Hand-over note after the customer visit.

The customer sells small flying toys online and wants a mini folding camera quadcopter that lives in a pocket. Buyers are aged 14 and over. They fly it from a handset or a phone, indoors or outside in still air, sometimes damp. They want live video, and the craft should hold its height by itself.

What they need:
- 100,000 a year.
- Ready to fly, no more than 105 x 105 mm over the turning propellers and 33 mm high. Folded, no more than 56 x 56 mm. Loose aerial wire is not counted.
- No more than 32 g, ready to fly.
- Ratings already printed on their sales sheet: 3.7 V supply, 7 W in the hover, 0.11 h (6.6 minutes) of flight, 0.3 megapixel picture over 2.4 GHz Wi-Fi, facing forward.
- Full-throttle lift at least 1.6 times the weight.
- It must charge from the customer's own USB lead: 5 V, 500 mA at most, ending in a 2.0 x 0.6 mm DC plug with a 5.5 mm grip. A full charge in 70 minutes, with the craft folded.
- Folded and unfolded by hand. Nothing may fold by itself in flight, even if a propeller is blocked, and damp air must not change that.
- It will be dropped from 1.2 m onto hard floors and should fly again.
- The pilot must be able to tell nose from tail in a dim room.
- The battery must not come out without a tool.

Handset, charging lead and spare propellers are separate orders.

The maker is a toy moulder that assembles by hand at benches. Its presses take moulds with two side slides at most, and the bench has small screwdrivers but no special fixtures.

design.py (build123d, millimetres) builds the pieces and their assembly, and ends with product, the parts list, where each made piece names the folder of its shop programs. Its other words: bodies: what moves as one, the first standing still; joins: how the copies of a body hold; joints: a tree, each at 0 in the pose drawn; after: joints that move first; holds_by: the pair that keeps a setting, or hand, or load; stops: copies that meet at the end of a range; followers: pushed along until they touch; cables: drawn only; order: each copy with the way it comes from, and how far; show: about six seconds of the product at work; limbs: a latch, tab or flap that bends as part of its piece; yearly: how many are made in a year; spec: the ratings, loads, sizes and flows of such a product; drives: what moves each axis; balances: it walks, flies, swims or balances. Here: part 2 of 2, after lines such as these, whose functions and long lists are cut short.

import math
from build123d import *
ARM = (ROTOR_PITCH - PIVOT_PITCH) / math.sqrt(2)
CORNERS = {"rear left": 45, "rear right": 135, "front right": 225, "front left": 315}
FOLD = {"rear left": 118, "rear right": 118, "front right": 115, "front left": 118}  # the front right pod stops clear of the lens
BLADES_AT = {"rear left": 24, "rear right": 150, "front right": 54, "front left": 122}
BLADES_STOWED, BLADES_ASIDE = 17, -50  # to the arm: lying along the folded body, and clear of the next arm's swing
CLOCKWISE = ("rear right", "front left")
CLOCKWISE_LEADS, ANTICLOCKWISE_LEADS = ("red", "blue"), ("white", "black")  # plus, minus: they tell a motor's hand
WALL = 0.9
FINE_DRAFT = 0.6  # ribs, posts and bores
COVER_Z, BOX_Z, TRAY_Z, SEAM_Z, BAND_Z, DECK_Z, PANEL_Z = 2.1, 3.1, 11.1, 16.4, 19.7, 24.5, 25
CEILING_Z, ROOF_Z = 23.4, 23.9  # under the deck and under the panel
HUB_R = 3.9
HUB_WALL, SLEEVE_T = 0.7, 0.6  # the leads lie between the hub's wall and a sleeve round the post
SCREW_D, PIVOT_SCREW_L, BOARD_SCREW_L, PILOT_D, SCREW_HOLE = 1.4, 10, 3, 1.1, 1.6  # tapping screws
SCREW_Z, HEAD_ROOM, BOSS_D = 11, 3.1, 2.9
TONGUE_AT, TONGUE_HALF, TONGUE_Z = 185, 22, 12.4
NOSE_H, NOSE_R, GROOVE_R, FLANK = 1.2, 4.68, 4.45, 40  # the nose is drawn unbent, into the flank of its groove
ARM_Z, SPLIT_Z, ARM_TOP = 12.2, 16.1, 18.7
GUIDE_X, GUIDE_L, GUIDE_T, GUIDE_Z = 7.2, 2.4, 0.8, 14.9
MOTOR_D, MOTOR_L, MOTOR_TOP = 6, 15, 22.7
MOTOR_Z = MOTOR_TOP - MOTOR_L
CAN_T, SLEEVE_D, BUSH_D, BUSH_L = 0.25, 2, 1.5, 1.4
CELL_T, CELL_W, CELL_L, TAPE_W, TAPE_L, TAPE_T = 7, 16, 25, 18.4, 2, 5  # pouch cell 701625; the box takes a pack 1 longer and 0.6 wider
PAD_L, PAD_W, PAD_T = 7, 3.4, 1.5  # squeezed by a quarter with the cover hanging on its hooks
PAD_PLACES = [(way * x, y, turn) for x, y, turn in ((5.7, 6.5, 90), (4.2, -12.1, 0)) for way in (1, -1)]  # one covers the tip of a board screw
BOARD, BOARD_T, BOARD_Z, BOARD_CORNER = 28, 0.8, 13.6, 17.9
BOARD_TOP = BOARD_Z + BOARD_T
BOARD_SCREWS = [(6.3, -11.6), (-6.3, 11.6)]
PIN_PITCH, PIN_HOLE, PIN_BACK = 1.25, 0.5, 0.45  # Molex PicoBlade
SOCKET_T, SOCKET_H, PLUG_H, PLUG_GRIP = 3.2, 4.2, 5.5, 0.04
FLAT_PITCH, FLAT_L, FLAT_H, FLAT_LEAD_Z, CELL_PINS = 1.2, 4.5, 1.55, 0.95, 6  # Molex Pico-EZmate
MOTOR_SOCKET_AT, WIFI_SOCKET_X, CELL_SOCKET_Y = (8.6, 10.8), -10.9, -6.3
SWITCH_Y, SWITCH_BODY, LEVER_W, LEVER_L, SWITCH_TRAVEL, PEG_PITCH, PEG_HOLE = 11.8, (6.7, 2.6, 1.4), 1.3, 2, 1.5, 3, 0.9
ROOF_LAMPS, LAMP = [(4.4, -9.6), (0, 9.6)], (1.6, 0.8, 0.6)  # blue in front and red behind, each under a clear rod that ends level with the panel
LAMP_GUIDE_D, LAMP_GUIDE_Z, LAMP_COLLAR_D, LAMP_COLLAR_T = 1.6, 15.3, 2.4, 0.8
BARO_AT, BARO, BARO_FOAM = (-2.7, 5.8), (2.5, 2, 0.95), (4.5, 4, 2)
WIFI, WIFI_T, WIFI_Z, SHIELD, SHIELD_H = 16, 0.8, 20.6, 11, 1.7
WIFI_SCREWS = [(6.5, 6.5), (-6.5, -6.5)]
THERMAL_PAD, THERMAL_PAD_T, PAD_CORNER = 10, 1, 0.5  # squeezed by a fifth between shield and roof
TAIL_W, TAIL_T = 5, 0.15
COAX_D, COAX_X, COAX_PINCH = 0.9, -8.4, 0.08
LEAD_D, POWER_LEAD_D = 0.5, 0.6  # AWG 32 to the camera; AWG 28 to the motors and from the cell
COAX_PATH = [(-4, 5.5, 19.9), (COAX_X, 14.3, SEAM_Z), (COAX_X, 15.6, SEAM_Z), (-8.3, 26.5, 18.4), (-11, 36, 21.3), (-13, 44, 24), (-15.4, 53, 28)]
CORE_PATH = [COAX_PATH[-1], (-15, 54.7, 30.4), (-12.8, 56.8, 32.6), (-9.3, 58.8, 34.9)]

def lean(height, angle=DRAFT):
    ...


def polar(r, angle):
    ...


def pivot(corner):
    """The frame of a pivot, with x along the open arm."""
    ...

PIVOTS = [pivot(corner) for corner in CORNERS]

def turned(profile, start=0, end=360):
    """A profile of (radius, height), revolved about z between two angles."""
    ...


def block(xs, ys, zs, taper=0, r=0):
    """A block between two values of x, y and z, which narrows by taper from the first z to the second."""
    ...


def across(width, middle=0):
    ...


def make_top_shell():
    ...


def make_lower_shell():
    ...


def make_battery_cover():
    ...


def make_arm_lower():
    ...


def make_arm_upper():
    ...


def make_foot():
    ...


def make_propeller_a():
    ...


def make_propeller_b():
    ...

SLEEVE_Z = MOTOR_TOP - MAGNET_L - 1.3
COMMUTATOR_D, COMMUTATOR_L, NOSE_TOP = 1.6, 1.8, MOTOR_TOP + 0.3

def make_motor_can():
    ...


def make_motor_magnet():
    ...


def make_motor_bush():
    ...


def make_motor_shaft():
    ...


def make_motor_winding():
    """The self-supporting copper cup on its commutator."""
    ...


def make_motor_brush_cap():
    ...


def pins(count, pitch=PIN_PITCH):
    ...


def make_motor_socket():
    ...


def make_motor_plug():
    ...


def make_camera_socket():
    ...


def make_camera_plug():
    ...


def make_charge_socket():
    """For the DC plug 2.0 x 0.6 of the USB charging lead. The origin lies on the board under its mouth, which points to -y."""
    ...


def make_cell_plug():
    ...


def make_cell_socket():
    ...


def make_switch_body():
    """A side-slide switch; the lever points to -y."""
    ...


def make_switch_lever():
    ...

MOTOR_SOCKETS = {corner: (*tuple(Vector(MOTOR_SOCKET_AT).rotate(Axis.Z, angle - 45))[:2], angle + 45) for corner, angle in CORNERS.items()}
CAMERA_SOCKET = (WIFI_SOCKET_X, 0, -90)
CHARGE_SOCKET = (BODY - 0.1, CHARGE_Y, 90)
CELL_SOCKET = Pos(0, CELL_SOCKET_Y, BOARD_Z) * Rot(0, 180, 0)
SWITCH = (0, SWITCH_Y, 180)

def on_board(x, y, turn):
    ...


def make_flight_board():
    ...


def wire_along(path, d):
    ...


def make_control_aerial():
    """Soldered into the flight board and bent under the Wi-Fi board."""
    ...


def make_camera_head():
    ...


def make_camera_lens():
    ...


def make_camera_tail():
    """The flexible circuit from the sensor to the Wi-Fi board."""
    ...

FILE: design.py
def make_wifi_board():
    """With the tail's socket, memory, regulator and the aerial's terminal underneath."""
    with BuildPart() as board:
        add(block(across(WIFI), across(WIFI), (WIFI_Z, WIFI_Z + WIFI_T), r=1))
        with Locations(*((x, y, WIFI_Z + WIFI_T) for x, y in WIFI_SCREWS)):
            Hole(SCREW_HOLE / 2)
        add(block(across(TAIL_W + 3), (0.4 - WIFI / 2, 3.2 - WIFI / 2), (WIFI_Z, WIFI_Z - 1)))
        add(block((1, 6), (1, 5), (WIFI_Z, WIFI_Z - 0.9)))
        add(block((-5.5, -2.6), (-2, -0.4), (WIFI_Z, WIFI_Z - 1)))
        add(block(across(2, COAX_PATH[0][0]), (COAX_PATH[0][1] - 2, COAX_PATH[0][1]), (WIFI_Z, WIFI_Z - 1.3)))
    return board.part


def make_wifi_shield():
    """Over the video and radio chip."""
    with BuildPart() as shield:
        add(block(across(SHIELD), across(SHIELD), (WIFI_Z + WIFI_T, WIFI_Z + WIFI_T + SHIELD_H), r=0.6))
        add(block(across(SHIELD - 0.4), across(SHIELD - 0.4), (WIFI_Z + WIFI_T, WIFI_Z + WIFI_T + SHIELD_H - 0.2), r=0.4), mode=Mode.SUBTRACT)
    return shield.part


def make_wifi_aerial():
    """The limp coaxial lead leaves by the rear seam."""
    with BuildLine() as path:
        Spline(*COAX_PATH[:2], tangents=((0, 1, 0), (0, 1, 0)))
        Line(*COAX_PATH[1:3])
        Spline(*COAX_PATH[2:], tangents=((0, 1, 0), Vector(COAX_PATH[-1]) - Vector(COAX_PATH[-2])))
    return wire_along(path.wire(), COAX_D)


CELL_FRONT = -(CELL_L + TAPE_L) / 2


def make_cell():
    with BuildPart() as cell:
        add(block(across(CELL_W), (CELL_FRONT, CELL_FRONT + CELL_L), (BOX_Z, BOX_Z + CELL_T)))
        fillet(cell.edges().filter_by(Axis.Y), 1.2)
        fillet(cell.faces().sort_by(Axis.Y)[0].edges(), 0.6)
    return cell.part


def make_cell_protection():
    """The protection board under yellow tape, at the sealed end of the cell."""
    with BuildPart() as tape:
        add(block(across(TAPE_W), (CELL_FRONT + CELL_L, -CELL_FRONT), (BOX_Z + 0.2, BOX_Z + 0.2 + TAPE_T)))
        fillet(tape.edges().filter_by(Axis.Y), 0.8)
    return tape.part


def pad(length, width, thick):
    with BuildPart() as foam:
        with BuildSketch():
            RectangleRounded(length, width, PAD_CORNER)
        extrude(amount=thick)
    return foam.part


def make_cell_pad():
    return pad(PAD_L, PAD_W, PAD_T)


def make_barometer():
    with BuildPart() as sensor:
        add(block(across(BARO[0]), across(BARO[1]), (0, BARO[2]), r=0.2))
        with Locations((0.6, 0.4, BARO[2])):
            Hole(0.15, 0.4)
    return sensor.part


def make_barometer_foam():
    return pad(*BARO_FOAM)


def make_thermal_pad():
    return pad(THERMAL_PAD, THERMAL_PAD, THERMAL_PAD_T)


def make_front_lamp():
    return block(across(LAMP[0]), across(LAMP[1]), (0, LAMP[2]))


def make_rear_lamp():
    return block(across(LAMP[0]), across(LAMP[1]), (0, LAMP[2]))


def lamp_guide_r(z):
    """The guide narrows both ways from its collar, with its draft."""
    return LAMP_GUIDE_D / 2 - lean(abs(z - CEILING_Z), FINE_DRAFT)


def make_lamp_guide():
    """A clear rod that leads a lamp's light up through the roof; its collar is glued under the ceiling."""
    collar_z, edge_z = CEILING_Z - LAMP_COLLAR_T, PANEL_Z - 0.2
    return turned([(0, LAMP_GUIDE_Z), (lamp_guide_r(LAMP_GUIDE_Z), LAMP_GUIDE_Z), (lamp_guide_r(collar_z), collar_z),
                   (LAMP_COLLAR_D / 2 - lean(LAMP_COLLAR_T), collar_z), (LAMP_COLLAR_D / 2, CEILING_Z), (lamp_guide_r(CEILING_Z), CEILING_Z),
                   (lamp_guide_r(edge_z), edge_z), (lamp_guide_r(edge_z) - 0.2, PANEL_Z), (0, PANEL_Z)])


def tapping_screw(length):
    """Pan head with cross recess."""
    with BuildPart() as screw:
        add(turned([(0, -length), (0.15, -length), (SCREW_D / 2, 1.1 - length), (SCREW_D / 2, 0), (1.35, 0), (1.35, 0.65), (0.95, 1.15), (0, 1.15)]))
        with PolarLocations(0, 2, angular_range=180):
            add(block(across(1.5), across(0.35), (1.15, 0.45)), mode=Mode.SUBTRACT)
    return screw.part


def make_pivot_screw():
    return tapping_screw(PIVOT_SCREW_L)


def make_board_screw():
    return tapping_screw(BOARD_SCREW_L)


def pod(corner):
    return pivot(corner) * Pos(ARM, 0, 0)


def rotor(corner):
    return pod(corner) * Rot(0, 0, BLADES_AT[corner] - CORNERS[corner])


def point(frame, *xyz):
    return [round(v, 3) for v in (frame * Pos(*xyz)).position]


def way(frame, *xyz):
    return [round(v, 3) for v in ((frame * Pos(*xyz)).position - frame.position).normalized()]


ANTICLOCKWISE = [corner for corner in CORNERS if corner not in CLOCKWISE]
PODS = [pod(corner) for corner in CORNERS]
ROTORS = [rotor(corner) for corner in CORNERS]
BOARD_SCREW_PLACES = [Pos(*at, BOARD_TOP) for at in BOARD_SCREWS] + [Pos(*at, WIFI_Z) * Rot(180, 0, 0) for at in WIFI_SCREWS]

if __name__ == "__main__":
    arm_lower, arm_upper, foot, screw = make_arm_lower(), make_arm_upper(), make_foot(), make_pivot_screw()
    can, magnet, bush, brush_cap = make_motor_can(), make_motor_magnet(), make_motor_bush(), make_motor_brush_cap()
    shaft, winding, propeller_a, propeller_b = make_motor_shaft(), make_motor_winding(), make_propeller_a(), make_propeller_b()
    motor_socket, motor_plug, cell_pad, board_screw = make_motor_socket(), make_motor_plug(), make_cell_pad(), make_board_screw()
    lamp_guide = make_lamp_guide()
    assembly = Compound(children=[
        make_lower_shell(),  # Lower shell-1
        make_top_shell(),  # Top shell-1
        make_battery_cover(),  # Battery cover-1
        *[place * Pos(0, 0, SCREW_Z) * Rot(180, 0, 0) * screw for place in PIVOTS],  # Pivot screw
        *[place * arm_lower for place in PIVOTS],  # Arm lower
        *[place * arm_upper for place in PIVOTS],  # Arm upper
        *[place * foot for place in PODS],  # Foot
        *[place * can for place in PODS],  # Motor can
        *[place * magnet for place in PODS],  # Motor magnet
        *[place * Pos(0, 0, z) * bush for place in PODS for z in (SLEEVE_Z, NOSE_TOP - BUSH_L)],  # Motor bush
        *[place * brush_cap for place in PODS],  # Motor brush cap
        *[place * shaft for place in ROTORS],  # Motor shaft
        *[place * winding for place in ROTORS],  # Motor winding
        *[rotor(corner) * propeller_a for corner in CLOCKWISE],  # Propeller A
        *[rotor(corner) * propeller_b for corner in ANTICLOCKWISE],  # Propeller B
        Pos(0, 0, BOARD_Z) * make_flight_board(),  # Flight board-1
        *[place * board_screw for place in BOARD_SCREW_PLACES],  # Board screw
        *[on_board(*place) * motor_socket for place in MOTOR_SOCKETS.values()],  # Motor socket
        *[on_board(*place) * motor_plug for place in MOTOR_SOCKETS.values()],  # Motor plug
        on_board(*CAMERA_SOCKET) * make_camera_socket(),  # Camera socket-1
        on_board(*CAMERA_SOCKET) * make_camera_plug(),  # Camera plug-1
        on_board(*CHARGE_SOCKET) * make_charge_socket(),  # Charge socket-1
        CELL_SOCKET * make_cell_socket(),  # Cell socket-1
        CELL_SOCKET * make_cell_plug(),  # Cell plug-1
        on_board(*SWITCH) * make_switch_body(),  # Switch body-1
        on_board(*SWITCH) * Pos(SWITCH_TRAVEL / 2, 0, 0) * make_switch_lever(),  # Switch lever-1
        make_control_aerial(),  # Control aerial-1
        on_board(*BARO_AT, 0) * make_barometer(),  # Barometer-1
        on_board(*BARO_AT, 0) * Pos(0, 0, BARO[2]) * make_barometer_foam(),  # Barometer foam-1
        on_board(*ROOF_LAMPS[0], 0) * make_front_lamp(),  # Front lamp-1
        on_board(*ROOF_LAMPS[1], 0) * make_rear_lamp(),  # Rear lamp-1
        *[Pos(*at, 0) * lamp_guide for at in ROOF_LAMPS],  # Lamp guide
        make_camera_head(),  # Camera head-1
        make_camera_lens(),  # Camera lens-1
        make_camera_tail(),  # Camera tail-1
        make_wifi_board(),  # WiFi board-1
        make_wifi_shield(),  # WiFi shield-1
        make_wifi_aerial(),  # WiFi aerial-1
        Pos(0, 0, WIFI_Z + WIFI_T + SHIELD_H) * make_thermal_pad(),  # Thermal pad-1
        make_cell(),  # Cell-1
        make_cell_protection(),  # Cell protection-1
        *[Pos(x, y, TRAY_Z - PAD_T) * Rot(0, 0, turn) * cell_pad for x, y, turn in PAD_PLACES],  # Cell pad
    ])

NUMBER = {corner: n for n, corner in enumerate(CORNERS, 1)}
PROPELLER = {corner: f"Propeller {kind}-{n}" for kind, pair in (("A", CLOCKWISE), ("B", ANTICLOCKWISE)) for n, corner in enumerate(pair, 1)}
AHEAD = dict(zip(CORNERS, [*CORNERS][1:] + [*CORNERS][:1]))  # to fold one arm alone, the blades of the next are turned aside
X, MINUS_X, MINUS_Y, Z, MINUS_Z = [1, 0, 0], [-1, 0, 0], [0, -1, 0], [0, 0, 1], [0, 0, -1]


def spin_to(corner, angle):
    """The setting of a rotor that lays its blades at this angle to its arm."""
    return {f"{corner} spin": (CORNERS[corner] + angle - BLADES_AT[corner]) * (-1 if corner in CLOCKWISE else 1) % 180}


def stator(n):
    return [f"Motor can-{n}", f"Motor magnet-{n}", f"Motor bush-{2 * n - 1}", f"Motor bush-{2 * n}", f"Motor brush cap-{n}"]


def armature(n):
    return [f"Motor shaft-{n}", f"Motor winding-{n}"]


def motor_lead(corner, side):
    """From the brush cap up the duct, along the beam, round the sleeve and up into the ear. Under the ridge it runs on past its plug and
    turns back to it in a loop, which has 4 mm of slack; the fold takes 3."""
    hub, header, arm = pivot(corner), on_board(*MOTOR_SOCKETS[corner]), f"{corner} arm"
    y, x = side * (POWER_LEAD_D / 2 + 0.03), side * FLAT_PITCH / 2  # side 1 goes to pin 1, which is plus
    plus, minus = CLOCKWISE_LEADS if corner in CLOCKWISE else ANTICLOCKWISE_LEADS
    bend, duct_x, channel_z, ring_r, notch_at, ear_z = 3 * POWER_LEAD_D, ARM - 3.45, ARM_Z + 2.6, 2.8, 148 - 7 * side, 20.5
    ring_z, loop = channel_z + 1.2 * y, (ear_z - BOARD_TOP - FLAT_LEAD_Z) / 2
    route = [(arm, hub, (duct_x + 2 * bend, y, MOTOR_Z + 0.3), (0, 0, -1)),
             (arm, hub, (duct_x + bend, y, MOTOR_Z + 0.3 - bend), (-1, 0, 0)),
             (arm, hub, (duct_x, y, MOTOR_Z + 0.3), (0, 0, 1)),
             (arm, hub, (duct_x, y, channel_z - bend), (0, 0, 1)),
             (arm, hub, (duct_x - bend, y, channel_z), (-1, 0, 0)),
             (arm, hub, (GUIDE_X - 1.4, y, channel_z), (-1, 0, 0)),
             (arm, hub, (4.5, 0.1 + 0.8 * y, channel_z + 0.9 * y), (-1, 0.25 - y, 0.9 * y)),
             (arm, hub, (3.3, 0.75, ring_z), (-1, 0.8, 0)),
             (arm, hub, (*polar(ring_r, 48), ring_z), (*polar(1, 134), 0)),
             (arm, hub, (*polar(ring_r, notch_at - 45), ring_z), (*polar(1, notch_at + 45), 0)),
             (arm, hub, (*polar(ring_r, notch_at), ring_z + 2.2), (0, 0, 1)),
             (arm, hub, (*polar(ring_r, notch_at), ARM_TOP - 0.2), (0, 0, 1)),
             ("frame", hub, (-4.3, 0.75 + 1.2 * y, ear_z), (-1, -0.35, 0)),
             ("frame", hub, (-6.8, 0.25 + 1.4 * y, ear_z), (-1, 0, 0)),
             ("frame", header, (x, 0, FLAT_LEAD_Z + 2 * loop), (0, 1, 0)),
             ("frame", header, (x, FLAT_L / 2, FLAT_LEAD_Z + 2 * loop), (0, 1, 0)),
             ("frame", header, (x, FLAT_L / 2 + loop, FLAT_LEAD_Z + loop), (0, 0, -1)),
             ("frame", header, (x, FLAT_L / 2, FLAT_LEAD_Z), (0, -1, 0))]
    return {"d": POWER_LEAD_D, "finish": f"{plus if side > 0 else minus} plastic",
            "through": [[body, point(frame, *at), way(frame, *to)] for body, frame, at, to in route]}


def cell_lead(x):
    """25 mm long, so that it is plugged in with the cell outside the box; the slack lies in waves in the floor's channel."""
    y, bend, low, high = -CELL_FRONT - TAPE_L / 2, 3 * POWER_LEAD_D, BOX_Z + CELL_T + POWER_LEAD_D / 2, BOARD_Z - 0.4
    plug_y, heights = CELL_SOCKET_Y + FLAT_L / 2, (high, low, high, low, BOARD_Z - FLAT_LEAD_Z)
    half_wave = (y - bend - plug_y) / (len(heights) - 1)
    route = [([x, y, BOX_Z + 0.2 + TAPE_T], Z), ([x, y, high - bend], Z), ([x, y - bend, high], MINUS_Y)]
    for k, (z0, z1) in enumerate(zip(heights, heights[1:]), 1):
        steepest, end = 2 * math.atan2(z1 - z0, half_wave), y - bend - k * half_wave
        route += [([x, end + half_wave / 2, (z0 + z1) / 2], [0, -math.cos(steepest), math.sin(steepest)]), ([x, end, z1], MINUS_Y)]
    return {"d": POWER_LEAD_D, "finish": "red plastic" if x > 0 else "black plastic", "through": [["frame", at, to] for at, to in route]}


def camera_lead(x, colour):
    """From the plug to pads under the Wi-Fi board, in a loop long enough to lift the top shell 20 mm."""
    (plug_x, y, top), bend, turn_x = point(on_board(*CAMERA_SOCKET), x, -PIN_BACK, PLUG_H), 3 * LEAD_D, 4.5
    pad_z = WIFI_Z - LEAD_D / 2
    low = pad_z - 2.2 * bend
    route = [([plug_x, y, top], Z), ([plug_x + bend, y, top + bend], X), ([plug_x + 2 * bend, y, top], MINUS_Z), ([plug_x + 2 * bend, y, low + bend], MINUS_Z),
             ([plug_x + 3 * bend, y, low], X), ([turn_x, y / 2, low], X), ([turn_x + 1.1 * bend, y / 2, (low + pad_z) / 2], Z),
             ([turn_x, y / 2, pad_z], MINUS_X), ([0, y / 2, pad_z], MINUS_X)]
    return {"d": LEAD_D, "finish": f"{colour} plastic", "through": [["frame", at, to] for at, to in route]}


def aerial_core():
    """The bared end of the coaxial lead."""
    before, after = CORE_PATH[:1] + CORE_PATH[:-1], CORE_PATH[1:] + CORE_PATH[-1:]
    return {"d": 0.3, "finish": "clear", "through": [["frame", list(at), list(Vector(b) - Vector(a))] for a, at, b in zip(before, CORE_PATH, after)]}


MOTOR = ("coreless motor 6 x 15, shaft 0.8, 3.7 V, 0.9 A, 1.4 ohm, 50000 rpm without load, "
         "in handed pairs: two clockwise (red plus, blue minus) and two anticlockwise (white plus, black minus)")
CAMERA = "Wi-Fi camera module 0.3 MP, 3.7 V 0.9 W, with flexible tail and coaxial aerial"
CELL = "lithium polymer pouch cell 701625, 3.7 V, 250 mAh, 20 C, with a protection board that has its own thermistor"
SLIDE = "side slide switch SPDT, 6.7 x 2.6, lever 2, 1.5 mm travel, 0.3 A"
CAMERA_PARTS = ["Camera head-1", "Camera lens-1", "Camera tail-1", "WiFi board-1", "WiFi shield-1", "WiFi aerial-1"]
CELL_PADS = [f"Cell pad-{n}" for n in range(1, len(PAD_PLACES) + 1)]
TOP_SOCKETS = [*(f"Motor socket-{n}" for n in NUMBER.values()), "Camera socket-1", "Charge socket-1"]


def made(name, material, finish):
    return {name: {"folder": name.lower().replace(" ", "_"), "material": material, "finish": finish}}


def bought(name, what, material, finish, grams, **more):
    return {name: {"bought": what, "material": material, "finish": finish, "grams": grams, **more}}


product = {
    "name": "Mini folding camera quadcopter",
    "yearly": 100000,
    "balances": True,
    "pieces": {
        **made("Lower shell", "ABS", "black plastic"),
        **made("Top shell", "ABS", "silver paint"),
        **made("Battery cover", "ABS", "black plastic"),
        **made("Arm lower", "PA6", "black plastic"),  # nylon, since ABS does not fill the pod's thin wall
        **made("Arm upper", "PA6", "black plastic"),
        **made("Foot", "TPE", "black rubber"),
        **made("Propeller A", "PA6", "black plastic"),
        **made("Propeller B", "PA6", "black plastic"),
        **made("Flight board", "FR4", "blue"),
        **made("Cell pad", "foam", "black foam"),
        **made("Barometer foam", "foam", "grey foam"),
        **made("Thermal pad", "silicone", "grey rubber"),
        **made("Lamp guide", "PC", "clear"),
        "Pivot screw": {"bought": f"TAPPING {SCREW_D}x{PIVOT_SCREW_L}"},
        "Board screw": {"bought": f"TAPPING {SCREW_D}x{BOARD_SCREW_L}"},
        **bought("Motor can", MOTOR, "steel, nickel plated", "nickel", 0.6),
        **bought("Motor magnet", MOTOR, "neodymium magnet", "steel", 0.68),
        **bought("Motor bush", MOTOR, "sintered bronze", "bronze", 0.01),
        **bought("Motor brush cap", MOTOR, "PA6", "black plastic", 0.04),
        **bought("Motor shaft", MOTOR, "stainless steel", "steel", 0.07),
        **bought("Motor winding", MOTOR, "copper", "copper", 0.3),
        **bought("Motor socket", "Molex Pico-EZmate header 78171, 2 pins, 3 A", "PA6", "black plastic", 0.03),
        **bought("Motor plug", "Molex Pico-EZmate plug 78172, 2 pins, 3 A", "PA6", "white plastic", 0.02),
        **bought("Camera socket", "Molex PicoBlade header 53047, 3 pins, 1 A", "PA6", "white plastic", 0.07),
        **bought("Camera plug", "Molex PicoBlade plug 51021, 3 pins, 1 A", "PA6", "white plastic", 0.04),
        **bought("Charge socket", "DC barrel socket 2.0 x 0.6, for boards, 12 V 1 A, 5000 matings", "PA6", "black plastic", 0.18),
        **bought("Cell socket", "Molex Pico-EZmate header 78171, 6 pins, 2 A each", "PA6", "black plastic", 0.06),
        **bought("Cell plug", "Molex Pico-EZmate plug 78172, 6 pins, 2 A each", "PA6", "white plastic", 0.06),
        **bought("Switch body", SLIDE, "steel", "nickel", 0.06),
        **bought("Switch lever", SLIDE, "PA6", "black plastic", 0.01),
        **bought("Barometer", "pressure sensor BMP280", "steel", "nickel", 0.01),
        **bought("Front lamp", "LED 0603, blue", "epoxy resin", "blue plastic", 0.001),
        **bought("Rear lamp", "LED 0603, red", "epoxy resin", "red plastic", 0.001),
        **bought("Control aerial", "aerial wire 0.6 x 31", "copper wire", "white plastic", 0.03, flexible=True),
        **bought("Camera head", CAMERA, "PC", "black plastic", 0.45),
        **bought("Camera lens", CAMERA, "glass", "#5a5a86 plastic", 0.01),
        **bought("Camera tail", CAMERA, "polyimide", "#c8861e plastic", 0.02, flexible=True),
        **bought("WiFi board", CAMERA, "FR4", "green", 1.9),
        **bought("WiFi shield", CAMERA, "steel", "nickel", 0.3),
        **bought("WiFi aerial", CAMERA, "coaxial cable", "black plastic", 0.15, flexible=True),
        **bought("Cell", CELL, "foil pouch, lithium polymer", "silver foil", 6.1),
        **bought("Cell protection", CELL, "circuit board under polyimide tape", "#b8962e plastic", 0.5),
    },
    "bodies": {
        "frame": ["Lower shell-1"],
        "switch lever": ["Switch lever-1"],
        **{f"{corner} arm": [f"Arm lower-{n}", f"Arm upper-{n}", f"Foot-{n}", *stator(n)] for corner, n in NUMBER.items()},
        **{f"{corner} rotor": [*armature(n), PROPELLER[corner]] for corner, n in NUMBER.items()},
    },
    "joins": [
        ["Battery cover-1", "Lower shell-1", "snap"],
        *([f"Arm upper-{n}", f"Arm lower-{n}", "snap"] for n in NUMBER.values()),
        *([f"Foot-{n}", f"Arm lower-{n}", "snap"] for n in NUMBER.values()),
        *([f"Motor can-{n}", f"Arm lower-{n}", "press"] for n in NUMBER.values()),
        *([PROPELLER[corner], f"Motor shaft-{n}", "press"] for corner, n in NUMBER.items()),
        *([copy, "Flight board-1", "solder"] for copy in [*TOP_SOCKETS, "Cell socket-1", "Switch body-1", "Barometer-1", "Front lamp-1", "Rear lamp-1", "Control aerial-1"]),
        # The plugs are held by their makers' friction locks and pull out by hand
        *([f"Motor plug-{n}", f"Motor socket-{n}", "press"] for n in NUMBER.values()),
        ["Camera plug-1", "Camera socket-1", "press"],
        ["Cell plug-1", "Cell socket-1", "press"],
        ["Barometer foam-1", "Barometer-1", "glue"],  # by a stripe of adhesive that leaves the port open
        ["Camera head-1", "Top shell-1", "glue"],
        *([f"Lamp guide-{n}", "Top shell-1", "glue"] for n in (1, 2)),
        *([copy, "Lower shell-1", "glue"] for copy in CELL_PADS),
    ],
    "joints": [
        *({"name": f"{corner} fold", "type": "hinge", "on": "frame", "moves": f"{corner} arm", "at": point(pivot(corner), 0, 0, SPLIT_Z), "axis": Z,
           "range": [0, FOLD[corner]], "after": spin_to(AHEAD[corner], BLADES_ASIDE), "holds_by": [f"Arm upper-{n}", "Lower shell-1"]}
          for corner, n in NUMBER.items()),
        *({"name": f"{corner} spin", "type": "hinge", "on": f"{corner} arm", "moves": f"{corner} rotor", "at": point(pod(corner), 0, 0, MOTOR_TOP),
           "axis": MINUS_Z if corner in CLOCKWISE else Z} for corner in CORNERS),
        {"name": "power", "type": "slide", "on": "frame", "moves": "switch lever", "at": point(on_board(*SWITCH), 0, -0.5, SWITCH_BODY[2] / 2),
         "axis": [1, 0, 0], "range": [0, SWITCH_TRAVEL], "holds_by": ["Switch lever-1", "Switch body-1"]},
    ],
    # Each detent holds about 12 mN m, and 4.5 once the nylon has taken up moisture: over twice the kick of its motor at stall
    "limbs": [{"name": f"{corner} detent", "of": f"Arm upper-{n}",
               "box": [[-NOSE_R - 0.2, -1.9, TONGUE_Z - 0.1], [HUB_WALL - HUB_R + 0.45, 1.2, ARM_TOP - WALL - 0.1]],
               "at": point(pivot(corner), *polar(HUB_R - HUB_WALL / 2, TONGUE_AT), ARM_TOP - WALL),
               "axis": way(pivot(corner), *polar(1, TONGUE_AT + 90), 0), "range": [0, 8.5]} for corner, n in NUMBER.items()],
    "followers": [{"joint": f"{corner} detent", "between": [f"{corner} detent", "Lower shell-1"], "toward": -1} for corner in CORNERS],
    "stops": [
        *({"joint": f"{corner} fold", "at": at, "between": [f"Arm lower-{n}", "Lower shell-1"]} for corner, n in NUMBER.items() for at in (0, FOLD[corner])),
        *({"joint": "power", "at": at, "between": ["Switch lever-1", "Switch body-1"]} for at in (0, SWITCH_TRAVEL)),
    ],
    # 0.69 mN m an ampere. With its propeller a motor hovers at 25000 rpm, and lifts 13 g at 33000 rpm and 0.93 A; it stalls at 2.6 A
    "drives": [{"joint": f"{corner} spin", "by": [f"Motor can-{n}", f"Motor shaft-{n}"], "rated": 0.0006, "peak": 0.0017, "speed": 33000 * 6,
                "brake": False} for corner, n in NUMBER.items()],
    # VBAT   cell, 3.7 V, 1.9 A in the hover, 4 A at full throttle: six leads to J7 (three contacts a pole, 6 A)
    #        motors, 0.93 A each, 2.6 A stalled, on J1 to J4 (3 A) by two leads each; low-side switches Q1 to Q4 (5.7 A), flyback diodes D1 to D4
    #        all four have plus on pin 1; J2 and J4 take the clockwise motors (A propellers), J1 and J3 the anticlockwise ones (B)
    #        U1 reads each motor's shunt, R16 to R19, and holds its mean to 1 A: 4.3 A in all at most, under the cell's 5 A
    # VUSB   5 V from the USB lead in J5: U6 charges at 0.3 A, in just under an hour, and lights D9 until the cell is full
    # VSW    VBAT through Q5 (4 A), which the switch SW1 turns on unless VUSB is there: six lamps, 3 mA each
    # VCAM   VSW through Q6 (4 A): camera module, 0.25 A, on J6 by three leads (supply, ground, serial commands)
    #        U1 turns it off after two minutes without the propellers' wash, at about 60 C, and on again when the craft or a stick is moved
    # +3V0   regulator U5 from VSW, 30 mA: controller U1, gyro and accelerometer U2, barometer U3, radio U4 with its wire aerial
    # Stop   the remote's stop key, an impact or a rotor blocked for 0.1 s makes U1 drop all four gates, a low cell makes it land;
    #        with SW1 off, or on the charging lead, the pull-downs hold the motors off
    "cables": [
        *(motor_lead(corner, side) for corner in CORNERS for side in (1, -1)),
        *(cell_lead(x) for x in pins(CELL_PINS, FLAT_PITCH)),
        *(camera_lead(x, colour) for x, colour in zip(pins(3), ("red", "black", "yellow"))),
        aerial_core(),
    ],

    "order": [
        {"put": ["Lower shell-1"]},
        {"group": "board", "steps": [
            {"put": ["Flight board-1"]},
            {"put": [*TOP_SOCKETS, "Barometer-1", "Front lamp-1", "Rear lamp-1"], "from": Z, "travel": 8},
            {"put": ["Switch body-1", "Switch lever-1"], "from": Z, "travel": 8},
            {"put": ["Cell socket-1"], "from": MINUS_Z, "travel": 5},
            {"put": ["Barometer foam-1"], "from": Z, "travel": 8},
            {"put": ["Control aerial-1"], "from": Z, "travel": 8}]},
        {"put": ["@board"], "from": Z, "travel": 12},
        {"put": ["Board screw-1", "Board screw-2"], "from": Z, "travel": 10},
        *(step for corner, n in NUMBER.items() for step in (
            {"group": f"{corner} arm", "steps": [
                {"put": [f"Arm lower-{n}"]},
                {"put": [f"Foot-{n}"], "from": MINUS_Z, "travel": 5},
                {"put": [*stator(n), *armature(n)], "from": Z, "travel": 12},
                {"put": [f"Arm upper-{n}"], "from": Z, "travel": 18}]},
            {"put": [f"@{corner} arm"], "from": Z, "travel": 22})),
        {"put": [f"Motor plug-{n}" for n in NUMBER.values()], "from": Z, "travel": 8},
        {"group": "top", "steps": [
            {"put": ["Top shell-1"]},
            {"put": ["Lamp guide-1", "Lamp guide-2"], "from": MINUS_Z, "travel": 14},
            {"put": ["Thermal pad-1"], "from": MINUS_Z, "travel": 14},
            {"put": CAMERA_PARTS, "from": MINUS_Z, "travel": 20},
            {"put": ["Board screw-3", "Board screw-4"], "from": MINUS_Z, "travel": 14}]},
        # The camera's plug and the cell's hang on their leads: each goes in with its unit held beside the body
        {"put": ["Camera plug-1"], "from": Z, "travel": 14},
        {"put": ["@top"], "from": Z, "travel": 18},
        {"put": [f"Pivot screw-{n}" for n in NUMBER.values()], "from": MINUS_Z, "travel": 18},
        {"put": [*CELL_PADS, "Cell plug-1"], "from": MINUS_Z, "travel": 15},
        {"put": ["Cell-1", "Cell protection-1"], "from": MINUS_Z, "travel": 12},
        {"put": ["Battery cover-1"], "from": MINUS_Z, "travel": 15},
        {"put": list(PROPELLER.values()), "from": Z, "travel": 8},
    ],
    "show": [
        {"move": {joint: to for corner in CORNERS for joint, to in spin_to(corner, BLADES_STOWED).items()}, "seconds": 0.4},
        {"move": {f"{corner} fold": FOLD[corner] for corner in CORNERS}, "seconds": 1.3},
        {"move": {f"{corner} fold": 0 for corner in CORNERS}, "seconds": 1.3},
        {"move": {"power": SWITCH_TRAVEL}, "seconds": 0.3},
        {"light": True, "seconds": 0.3},
        {"move": {f"{corner} spin": 2520 for corner in CORNERS}, "seconds": 2.6, "steady": True},
    ],
    "spec": {"size": [None, None, 29], "grams": 28, "volts": 3.7, "watts": 7, "run_hours": 0.11},  # 25 high over the body, 29 over the hubs; watts in the hover
}
